Chromatography laboratories need a screw-thread autosampler vial for liquid samples and for standards that light spoils. A technician fills it, screws on a cap with a septum and stands it in the instrument's tray, where a needle pierces the septum. Most vials are used once; some are rinsed, drained upside down and reused. Caps, septa and inserts are sold separately.

Samples come in water, alcohols, acetonitrile and chlorinated solvents, and must pick up nothing measurable from the vial. It must pass the light-resistance test from 290 to 450 nm, yet show the liquid level by eye.

We expect to sell 5 million a year. The maker is a laboratory-ware firm with plastics moulding, glass forming and pressing, ovens, printing and clean packing. It buys tube, resin, rubber, tooling and closures from trade suppliers.

| Need | Target or limit |
|---|---|
| Sample below the neck | 4.0 mL, set by users' dispensing programs |
| Overall height | 45 ± 0.5 mm, set by instruments |
| Tray pocket | 15.2 to 15.5 mm bore, 20 mm deep; vial drops in freely |
| Neck finish 13-425 | Crest 12.75 to 13.06 mm, root 11.23 to 11.53 mm, pitch 2.12 mm, one start, right hand |
| Cap skirt when tight | Reaches 8 mm below the rim; thread bore 13.3 mm |
| Septum | 12 mm across, 1.0 to 1.5 mm thick; needs a flat at least 0.5 mm wide |
| Inserts | Up to 8.0 mm outside diameter |
| Capping torque | 0.15 N m routine, 0.6 N m briefly |
| Needle | Pushes with 10 N; reaches 3 mm above the tray floor |
| Vapour pressure | 1 bar above ambient |
| Standing, open, empty or full | Stable on a 10° slope |
| Temperature | -80 °C storage, 121 °C autoclave, 200 °C drying |
| Empty mass | At most 6 g |
| Works cost, packed | At most EUR 0.10 |

---

## What the tray and the cap leave free

The instruments fix the height, and the 13-425 finish fixes the outside of the neck. I can choose the material, body, shoulder, bore and base. The hard target is 4.0 mL inside a 45 mm vial that drops into a 15.2 mm pocket, because every tenth of wall costs volume.

The worst load is the cap. With friction of 0.2 on thread and rim, each newton of cap pull takes 2.65 N mm of torque: 0.34 for the lead, 1.29 for the flank and 1.02 for the rim.

- Routine: 150 / 2.65 = 57 N.
- Ceiling: 600 / 2.65 = 226 N.
- The needle adds 10 N, so the rim may carry 236 N.

## Material and body, weighed together

| Option | Result |
|---|---|
| Moulded polypropylene | Cheap, but fails at 200 °C and swells in chlorinated solvents |
| Soda-lime glass | Releases more alkali into water and expands more when heated |
| Blow-moulded borosilicate, 1.5 mm mean wall to cover its uneven thickness | Even at 15.0 mm outside it holds only about 3.7 mL |
| Straight borosilicate tube at neck size, no shoulder | 58 mm² × 43.8 mm = 2.5 mL |
| Drawn borosilicate tube with a reduced neck | Holds 4.27 mL; chosen |

Amber Type I borosilicate answers the solvents, heat and light in one material. The colour is in the glass, so there is no coating to dissolve and the level stays visible. Drawn tube also serves the price: its diameter and wall arrive finished, and only the ends need work.

## Fitting 4 mL into the pocket

The tube is 14.7 mm outside with a 1.0 mm wall. That leaves 0.5 mm on diameter in the tightest pocket. I allow tube from 14.5 to 15.0 mm, so the largest still has 0.2 mm. A nominal 15.0 mm tube with 0.3 mm of variation could jam.

The 12.7 mm inside diameter gives 126.7 mm² × 32.1 mm = 4.06 mL in the straight part. The shoulder adds 0.22 mL, and the floor's radius and central lens take about 0.01 mL. A 1.2 mm wall would bring the total down to about 4.0 mL, with no margin.

## A neck made from the tube's own glass

The neck is 11.4 mm outside with an 8.6 mm bore, so its wall is 1.4 mm. Its section is 44.0 mm² against the tube's 43.0 mm². The glass can therefore thicken as its diameter shrinks, with little stretching or gathering.

The bore passes an 8.0 mm insert with 0.6 mm to spare on diameter. A 9.2 mm bore would be easier to fill through, but with the same edge radii it would cut the sealing flat to 0.3 mm. With 8.6 mm the flat is 0.6 mm wide, between a 0.5 mm inner radius that guides tips and inserts and a 0.3 mm outer radius.

The shoulder is a cone at 40° to the axis, with blended corners. A square shelf would hold slightly more, but would trap rinse liquid when the vial is inverted. The cone and its blend begin 8.67 mm below the rim, so a cap reaching 8 mm still has plain neck beside it. The cap's 13.3 mm bore would meet the cone only about 10.5 mm down. The rim thus seals before the skirt lands.

## A thread that glass can carry

The thread is one round ridge of two turns, with a 12.9 mm crest and 2.12 mm pitch. It stands 0.75 mm high and is 1.1 mm wide at the root before blending. A 0.3 mm blend joins it to the neck, and both ends curve down into the neck. A blunt end would chip and catch the cap.

The lead angle is atan(2.12 / (π × 12.15)) = 3.2°. Friction of 0.2 corresponds to 11°, so the cap stays where it is left.

With 1.7 turns engaged, about 61 mm of ridge carries the pull. At 226 N:

- Shear: 226 / (61 × 1.1) = 3.4 MPa.
- Bending, with the load 0.45 mm out: 226 × 0.45 / (61 × 1.1² / 6) = 8.3 MPa.
- Stress at the root blend: about 12 MPa, an estimate still to be tested.
- Neck torsion: 600 N mm / 197 mm³ = 3.0 MPa.

I work to 7 MPa for lasting stress in annealed glass and 20 MPa for brief stress. At a friction of 0.2 the ceiling torque is therefore acceptable while capping, but not as a storage setting. Routine torque gives a quarter of these values.

## Standing on a melted-shut end

A round bottom is the easiest way to close a tube, but it cannot stand. A flat one would rock on any glass left proud beneath. I hollow the underside by 0.4 mm, leaving a standing ring from 10.0 to 11.7 mm in diameter. The empty vial's centre of mass is about 21.7 mm up, so it tips at atan(5.85 / 21.7) = 15°.

Closing the tube leaves a lens of glass inside, 0.3 mm high, which blends into the floor. Its top is 1.5 mm above the tray, clear of the needle at 3 mm. The floor is at least about 1.0 mm thick. At 1 bar it sees 0.75 to 1.2 × 0.1 × 6.35² / 1.0² = 3 to 5 MPa, depending on how firmly the wall holds its edge. A 0.7 mm floor could exceed 7 MPa.

## Material, forming and work order

| Piece | Material | Process | What the process asks |
|---|---|---|---|
| Vial, 1 | Amber glass: Type I borosilicate | Formed from tube on a glass lathe, thread rolled against a mandrel, then annealed | Constant body section, straight bore, blended thread and shoulder, round heel |

At 5 million a year, a rotary machine with several glass lathes suits the work. The tube is bought in; cap, septum and inserts are separate ware.

1. Heat the tube end and roll in the shoulder.
2. Roll the neck and thread against the mandrel, which sizes the bore.
3. Melt the vial off the tube and close the base.
4. Fire-polish the rim.
5. Anneal, gauge and bag.

There is nothing to assemble. Nothing is ground, printed or coated, which also serves the price.

## Check against the brief

| Target | Verdict |
|---|---|
| 4.0 mL | Met: 4.27 mL nominal; about 4.07 mL with a 12.5 mm tube bore and 44.5 mm height. Smaller tube bores are rejected. The last 0.07 mL equals about 0.5 mm of height, which a thicker floor and a longer neck must share, so both need gauging |
| Height | Met at 45 mm; each vial is gauged to ± 0.5 mm |
| Tray pocket | Met: 0.2 mm clearance at worst |
| 13-425 finish | Met at 12.9, 11.4 and 2.12 mm, one start, right hand. The root has only 0.13 mm to its upper limit, so it needs close gauging |
| Cap skirt | Met: 8.67 mm of neck before the shoulder blend |
| Septum flat | Met at nominal, 0.6 mm. Not shown over the tolerances: the narrowest neck, 11.23 mm, leaves 0.51 mm only with the 8.6 mm bore and both edge radii as drawn, so limits for all three must be worked out and the bore needs close gauging too |
| 8.0 mm insert | Met: 8.6 mm bore |
| Capping torque | Routine met by calculation; 0.6 N m is open until the caps' friction is known, and then to be tested |
| Needle | Reach met, with 1.5 mm above the lens. Force met: 236 N on the 19.2 mm² flat is 12 MPa of compression, where glass bears several hundred |
| 1 bar | Met by calculation for the glass; the capped seal is to be tested |
| 10° slope | Met: 15° empty; liquid lowers the centre of mass |
| Temperature | Met by the glass grade for the empty vial and gradual changes; sudden changes and freezing of watery samples to be tested |
| Mass | Met at nominal: 2.13 cm³ × 2.35 g/cm³ = 5.0 g. Not shown for the heaviest tube: 15.0 mm outside with a 12.5 mm bore gives about 5.9 g, so the tube's wall needs an upper limit, set with the amber grade's actual density |
| Light and sample purity | To be tested on finished vials |
| EUR 0.10 | Not costed; served by stock tube, one piece and no secondary finishing. Tube price, machine time, rejects and packing must be added up before release |

The weak spots are the ridge root at ceiling torque and the assumed friction: a slippery cap pulls harder for the same torque. At a friction of 0.1 the ceiling would pull 402 N and bring the ridge root to about 21 MPa, past my 20 MPa. The caps' lowest friction must be measured before release, and the ridge or its blend enlarged if it is that low. Hydrofluoric acid and hot alkali attack this glass and must be excluded from use.

design.py (build123d, millimetres) builds the pieces and their assembly, and ends with product, the parts list, where each made piece names the folder of its shop programs. Its other words: order: each copy with the way it comes from, and how far; yearly: how many are made in a year; spec: the ratings, loads, sizes and flows of such a product.

FILE: design.py
import math

from build123d import *


# Body: drawn tube; stands in a tray pocket for 15 x 45 vials
BODY_D = 14.7
HEIGHT = 45
WALL = 1
GRADE = "amber borosilicate, Type I (hydrolytic class 1), expansion 4.8 to 5.6e-6/K"

# Base
HEEL_R = 1.5
FLOOR = 1.2  # top of the floor above the heel
FLOOR_R = 1
PUSH_UP_D = 10  # hollow underside, so that the vial stands on its heel
PUSH_UP_H = 0.4
PIP_D = 6  # lens of glass where the tube melted shut: a crown half as wide, which flows into the floor
PIP_H = 0.3

# Shoulder
NECK_H = 9.4  # rim to the top of the cone
SHOULDER_ANGLE = 40  # from the axis
SHOULDER_R = 3
NECK_BLEND_R = 2

# Neck: finish 13-425; takes a 13-425 screw cap, whose septum seals on the flat of the rim
NECK_D = 11.4  # 13-425: 11.23 to 11.53
BORE_D = 8.6
MOUTH_R = 0.5  # lead-in for tips and inserts
RIM_R = 0.3
THREAD_D = 12.9  # 13-425: 12.75 to 13.06
PITCH = 2.12
TURNS = 2
THREAD_DROP = 2  # rim to the crest at its upper end
CREST_R = 0.4
FLANK_ANGLE = 20
ROOT_R = 0.3  # blends the ridge into the neck all round
SINK = 0.3  # the foot of the ridge lies this far inside the neck
RUN_OUT_R = 4  # each end of the ridge curves into the neck
RUN_OUT_ANGLE = 70
THREAD_START = 90  # both ends of the ridge lie at the back

SLOPE = math.tan(math.radians(SHOULDER_ANGLE))
NECK_Z = HEIGHT - NECK_H
SHOULDER_Z = NECK_Z - (BODY_D - NECK_D) / 2 / SLOPE
ROOM_D = BODY_D - 2 * WALL
ROOM_Z = SHOULDER_Z - WALL * math.tan(math.radians(SHOULDER_ANGLE / 2))
BORE_Z = ROOM_Z + (ROOM_D - BORE_D) / 2 / SLOPE
LAND_R = (BORE_D / 2 + MOUTH_R + NECK_D / 2 - RIM_R) / 2  # middle of the sealing land
THREAD_TOP = HEIGHT - THREAD_DROP
THREAD_BOTTOM = THREAD_TOP - TURNS * PITCH
FLANK = math.radians(FLANK_ANGLE)
CREST_HALF = CREST_R * math.tan(math.pi / 4 - FLANK / 2)  # half widths of the ridge, before its blends
ROOT_HALF = CREST_HALF + (THREAD_D - NECK_D) / 2 * math.tan(FLANK)
THREAD = {"male": True, "d": THREAD_D, "pitch": PITCH,
          "from": [0, 0, THREAD_BOTTOM - CREST_R], "to": [0, 0, THREAD_TOP + CREST_R]}

# Corners of the wall from base to rim: radius, height, blend
OUTSIDE = [(BODY_D / 2, 0, HEEL_R), (BODY_D / 2, SHOULDER_Z, SHOULDER_R),
           (NECK_D / 2, NECK_Z, NECK_BLEND_R), (NECK_D / 2, HEIGHT, RIM_R)]
INSIDE = [(ROOM_D / 2, FLOOR, FLOOR_R), (ROOM_D / 2, ROOM_Z, SHOULDER_R - WALL),
          (BORE_D / 2, BORE_Z, NECK_BLEND_R + WALL), (BORE_D / 2, HEIGHT, MOUTH_R)]


def swell(d, h, z):
    """The two arcs of a shallow mound, h above z on the axis, that runs out level at diameter d."""
    crown = TangentArc((0, z + h), (d / 4, z + h / 2), tangent=(1, 0))
    foot = TangentArc(crown @ 1, (d / 2, z), tangent=crown % 1)
    return crown, foot


def thread_ridge():
    """The round right-hand ridge, wound upward from +x, with a run-out at each end."""
    with BuildPart() as ridge:
        with BuildSketch(Plane.XZ.shift_origin((0, 0, THREAD_BOTTOM))):
            with BuildLine():
                crest = CenterArc((THREAD_D / 2 - CREST_R, 0), CREST_R, FLANK_ANGLE - 90, 180 - 2 * FLANK_ANGLE)
                foot_r, foot_half = NECK_D / 2 - SINK, ROOT_HALF + SINK * math.tan(FLANK)
                Polyline(crest @ 1, (foot_r, foot_half), (foot_r, -foot_half), crest @ 0)
            make_face()
        with BuildLine():
            Helix(PITCH, TURNS * PITCH, NECK_D / 2, center=(0, 0, THREAD_BOTTOM))
        sweep(is_frenet=True)
        ends = ridge.faces().filter_by(GeomType.PLANE).sort_by(Axis.Z)
        for end, way in zip(ends, (-1, 1)):
            revolve(end, Axis((THREAD_D / 2 - RUN_OUT_R, 0, 0), (0, 0, way)), RUN_OUT_ANGLE)
    return ridge.part


def make_vial():
    corners = OUTSIDE + INSIDE[::-1]
    with BuildPart() as vial:
        with BuildSketch(Plane.XZ) as wall:
            with BuildLine():
                push_up, push_up_foot = swell(PUSH_UP_D, PUSH_UP_H, 0)
                pip, pip_foot = swell(PIP_D, PIP_H, FLOOR)
                Polyline(push_up_foot @ 1, *[(r, z) for r, z, _ in corners], pip_foot @ 1)
                Line(pip @ 0, push_up @ 0)
            make_face()
            for r, z, blend in corners:
                fillet(wall.vertices().sort_by_distance((r, z))[0], blend)
        revolve(axis=Axis.Z)
        add(thread_ridge(), rotation=(0, 0, THREAD_START))
        fillet(vial.edges(Select.NEW), ROOT_R)
    return vial.part


if __name__ == "__main__":
    assembly = Compound(children=[
        Location((0, 0, 0)) * make_vial(),  # Vial-1
    ])

# Handling: cap, septum and tray are other ware
WEIGHT = 0.05  # N, empty
FULL_WEIGHT = 0.1  # N, filled and capped
POCKET_DEPTH = 20
CAP_FREE = 540  # degrees until the septum meets the rim
CAP_TIGHT = CAP_FREE + 60  # squeezes a 1.3 septum by 27%
CAP_DRAG = 10  # N mm
CAP_TORQUE = 150  # N mm, by hand
CAP_TORQUE_MAX = 600  # N mm, the most that a 13-425 neck is capped with
FRICTION = 0.2  # of the cap on the ridge and of the septum on the land
# N mm of torque for each N that the cap pulls: lead, flank and land
CAP_ARM = PITCH / (2 * math.pi) + FRICTION * ((THREAD_D + NECK_D) / 4 / math.cos(FLANK) + LAND_R)
CAP_FORCE = round(CAP_TORQUE_MAX / CAP_ARM)  # N
NEEDLE_FORCE = 10  # N
BODY_GRIP = {"grip": "Vial-1", "at": [BODY_D / 2, 0, (POCKET_DEPTH + SHOULDER_Z) / 2], "source": "worked"}
CAP_GRIP = {"mate": "13-425 cap", "grip": "Vial-1", "hold": "Vial-1", "at": [THREAD_D / 2, 0, THREAD_TOP],
            "by": ["thread friction", "septum squeezed on the rim"], "source": "worked"}

product = {
    "name": "Amber glass screw-thread autosampler vial, 4 mL, 13-425",
    "yearly": 5_000_000,
    "pieces": {"Vial": {"folder": "vial", "material": "amber glass", "grade": GRADE, "finish": "amber glass",
                        "threads": [THREAD]}},
    "order": [{"put": ["Vial-1"]}],
    "spec": {
        "size": [BODY_D, BODY_D, HEIGHT],
        "grams": 5,
        "mates": [["Vial-1", "13-425 neck"]],
        "wetted": ["Vial-1"],
        "meets": ["water", "ethanol", "methanol", "acetonitrile", "autoclave"],
        "range_c": [-80, 200],  # the bare glass; cap and septum bear less
        # Cap and needle press on the land and the cap pulls on the ridge, all round and not at one point
        "loads": [{"on": "Vial-1", "newtons": CAP_FORCE + NEEDLE_FORCE, "way": [0, 0, -1], "at": [0, LAND_R, HEIGHT]},
                  {"on": "Vial-1", "newtons": CAP_FORCE, "way": [0, 0, 1],
                   "at": [0, THREAD_D / 2 - CREST_R, THREAD_TOP - PITCH - CREST_R]},
                  {"in": "Vial-1", "bar": 1}],
        "acts": [
            {"act": "lift", "mate": "bench", "from": 0, "to": 50, **BODY_GRIP, "by": ["weight"],
             "curve": [[0, WEIGHT], [50, WEIGHT]]},
            {"act": "screw cap on", "from": 0, "to": CAP_TIGHT, **CAP_GRIP,
             "curve": [[0, CAP_DRAG], [CAP_FREE, CAP_DRAG], [CAP_TIGHT, CAP_TORQUE]]},
            {"act": "tube into hole", "mate": "autosampler tray", "from": POCKET_DEPTH, "to": 0, **BODY_GRIP,
             "by": ["weight"], "curve": [[POCKET_DEPTH, -FULL_WEIGHT], [0, -FULL_WEIGHT]]},
            {"act": "tube from hole", "mate": "autosampler tray", "from": 0, "to": POCKET_DEPTH, **BODY_GRIP,
             "by": ["weight"], "curve": [[0, FULL_WEIGHT], [POCKET_DEPTH, FULL_WEIGHT]]},
            # The septum relaxes, so the cap opens at half its closing torque
            {"act": "screw cap off", "from": CAP_TIGHT, "to": 0, **CAP_GRIP,
             "curve": [[CAP_TIGHT, CAP_TORQUE / 2], [CAP_FREE, CAP_DRAG], [0, CAP_DRAG]]},
        ],
    },
}
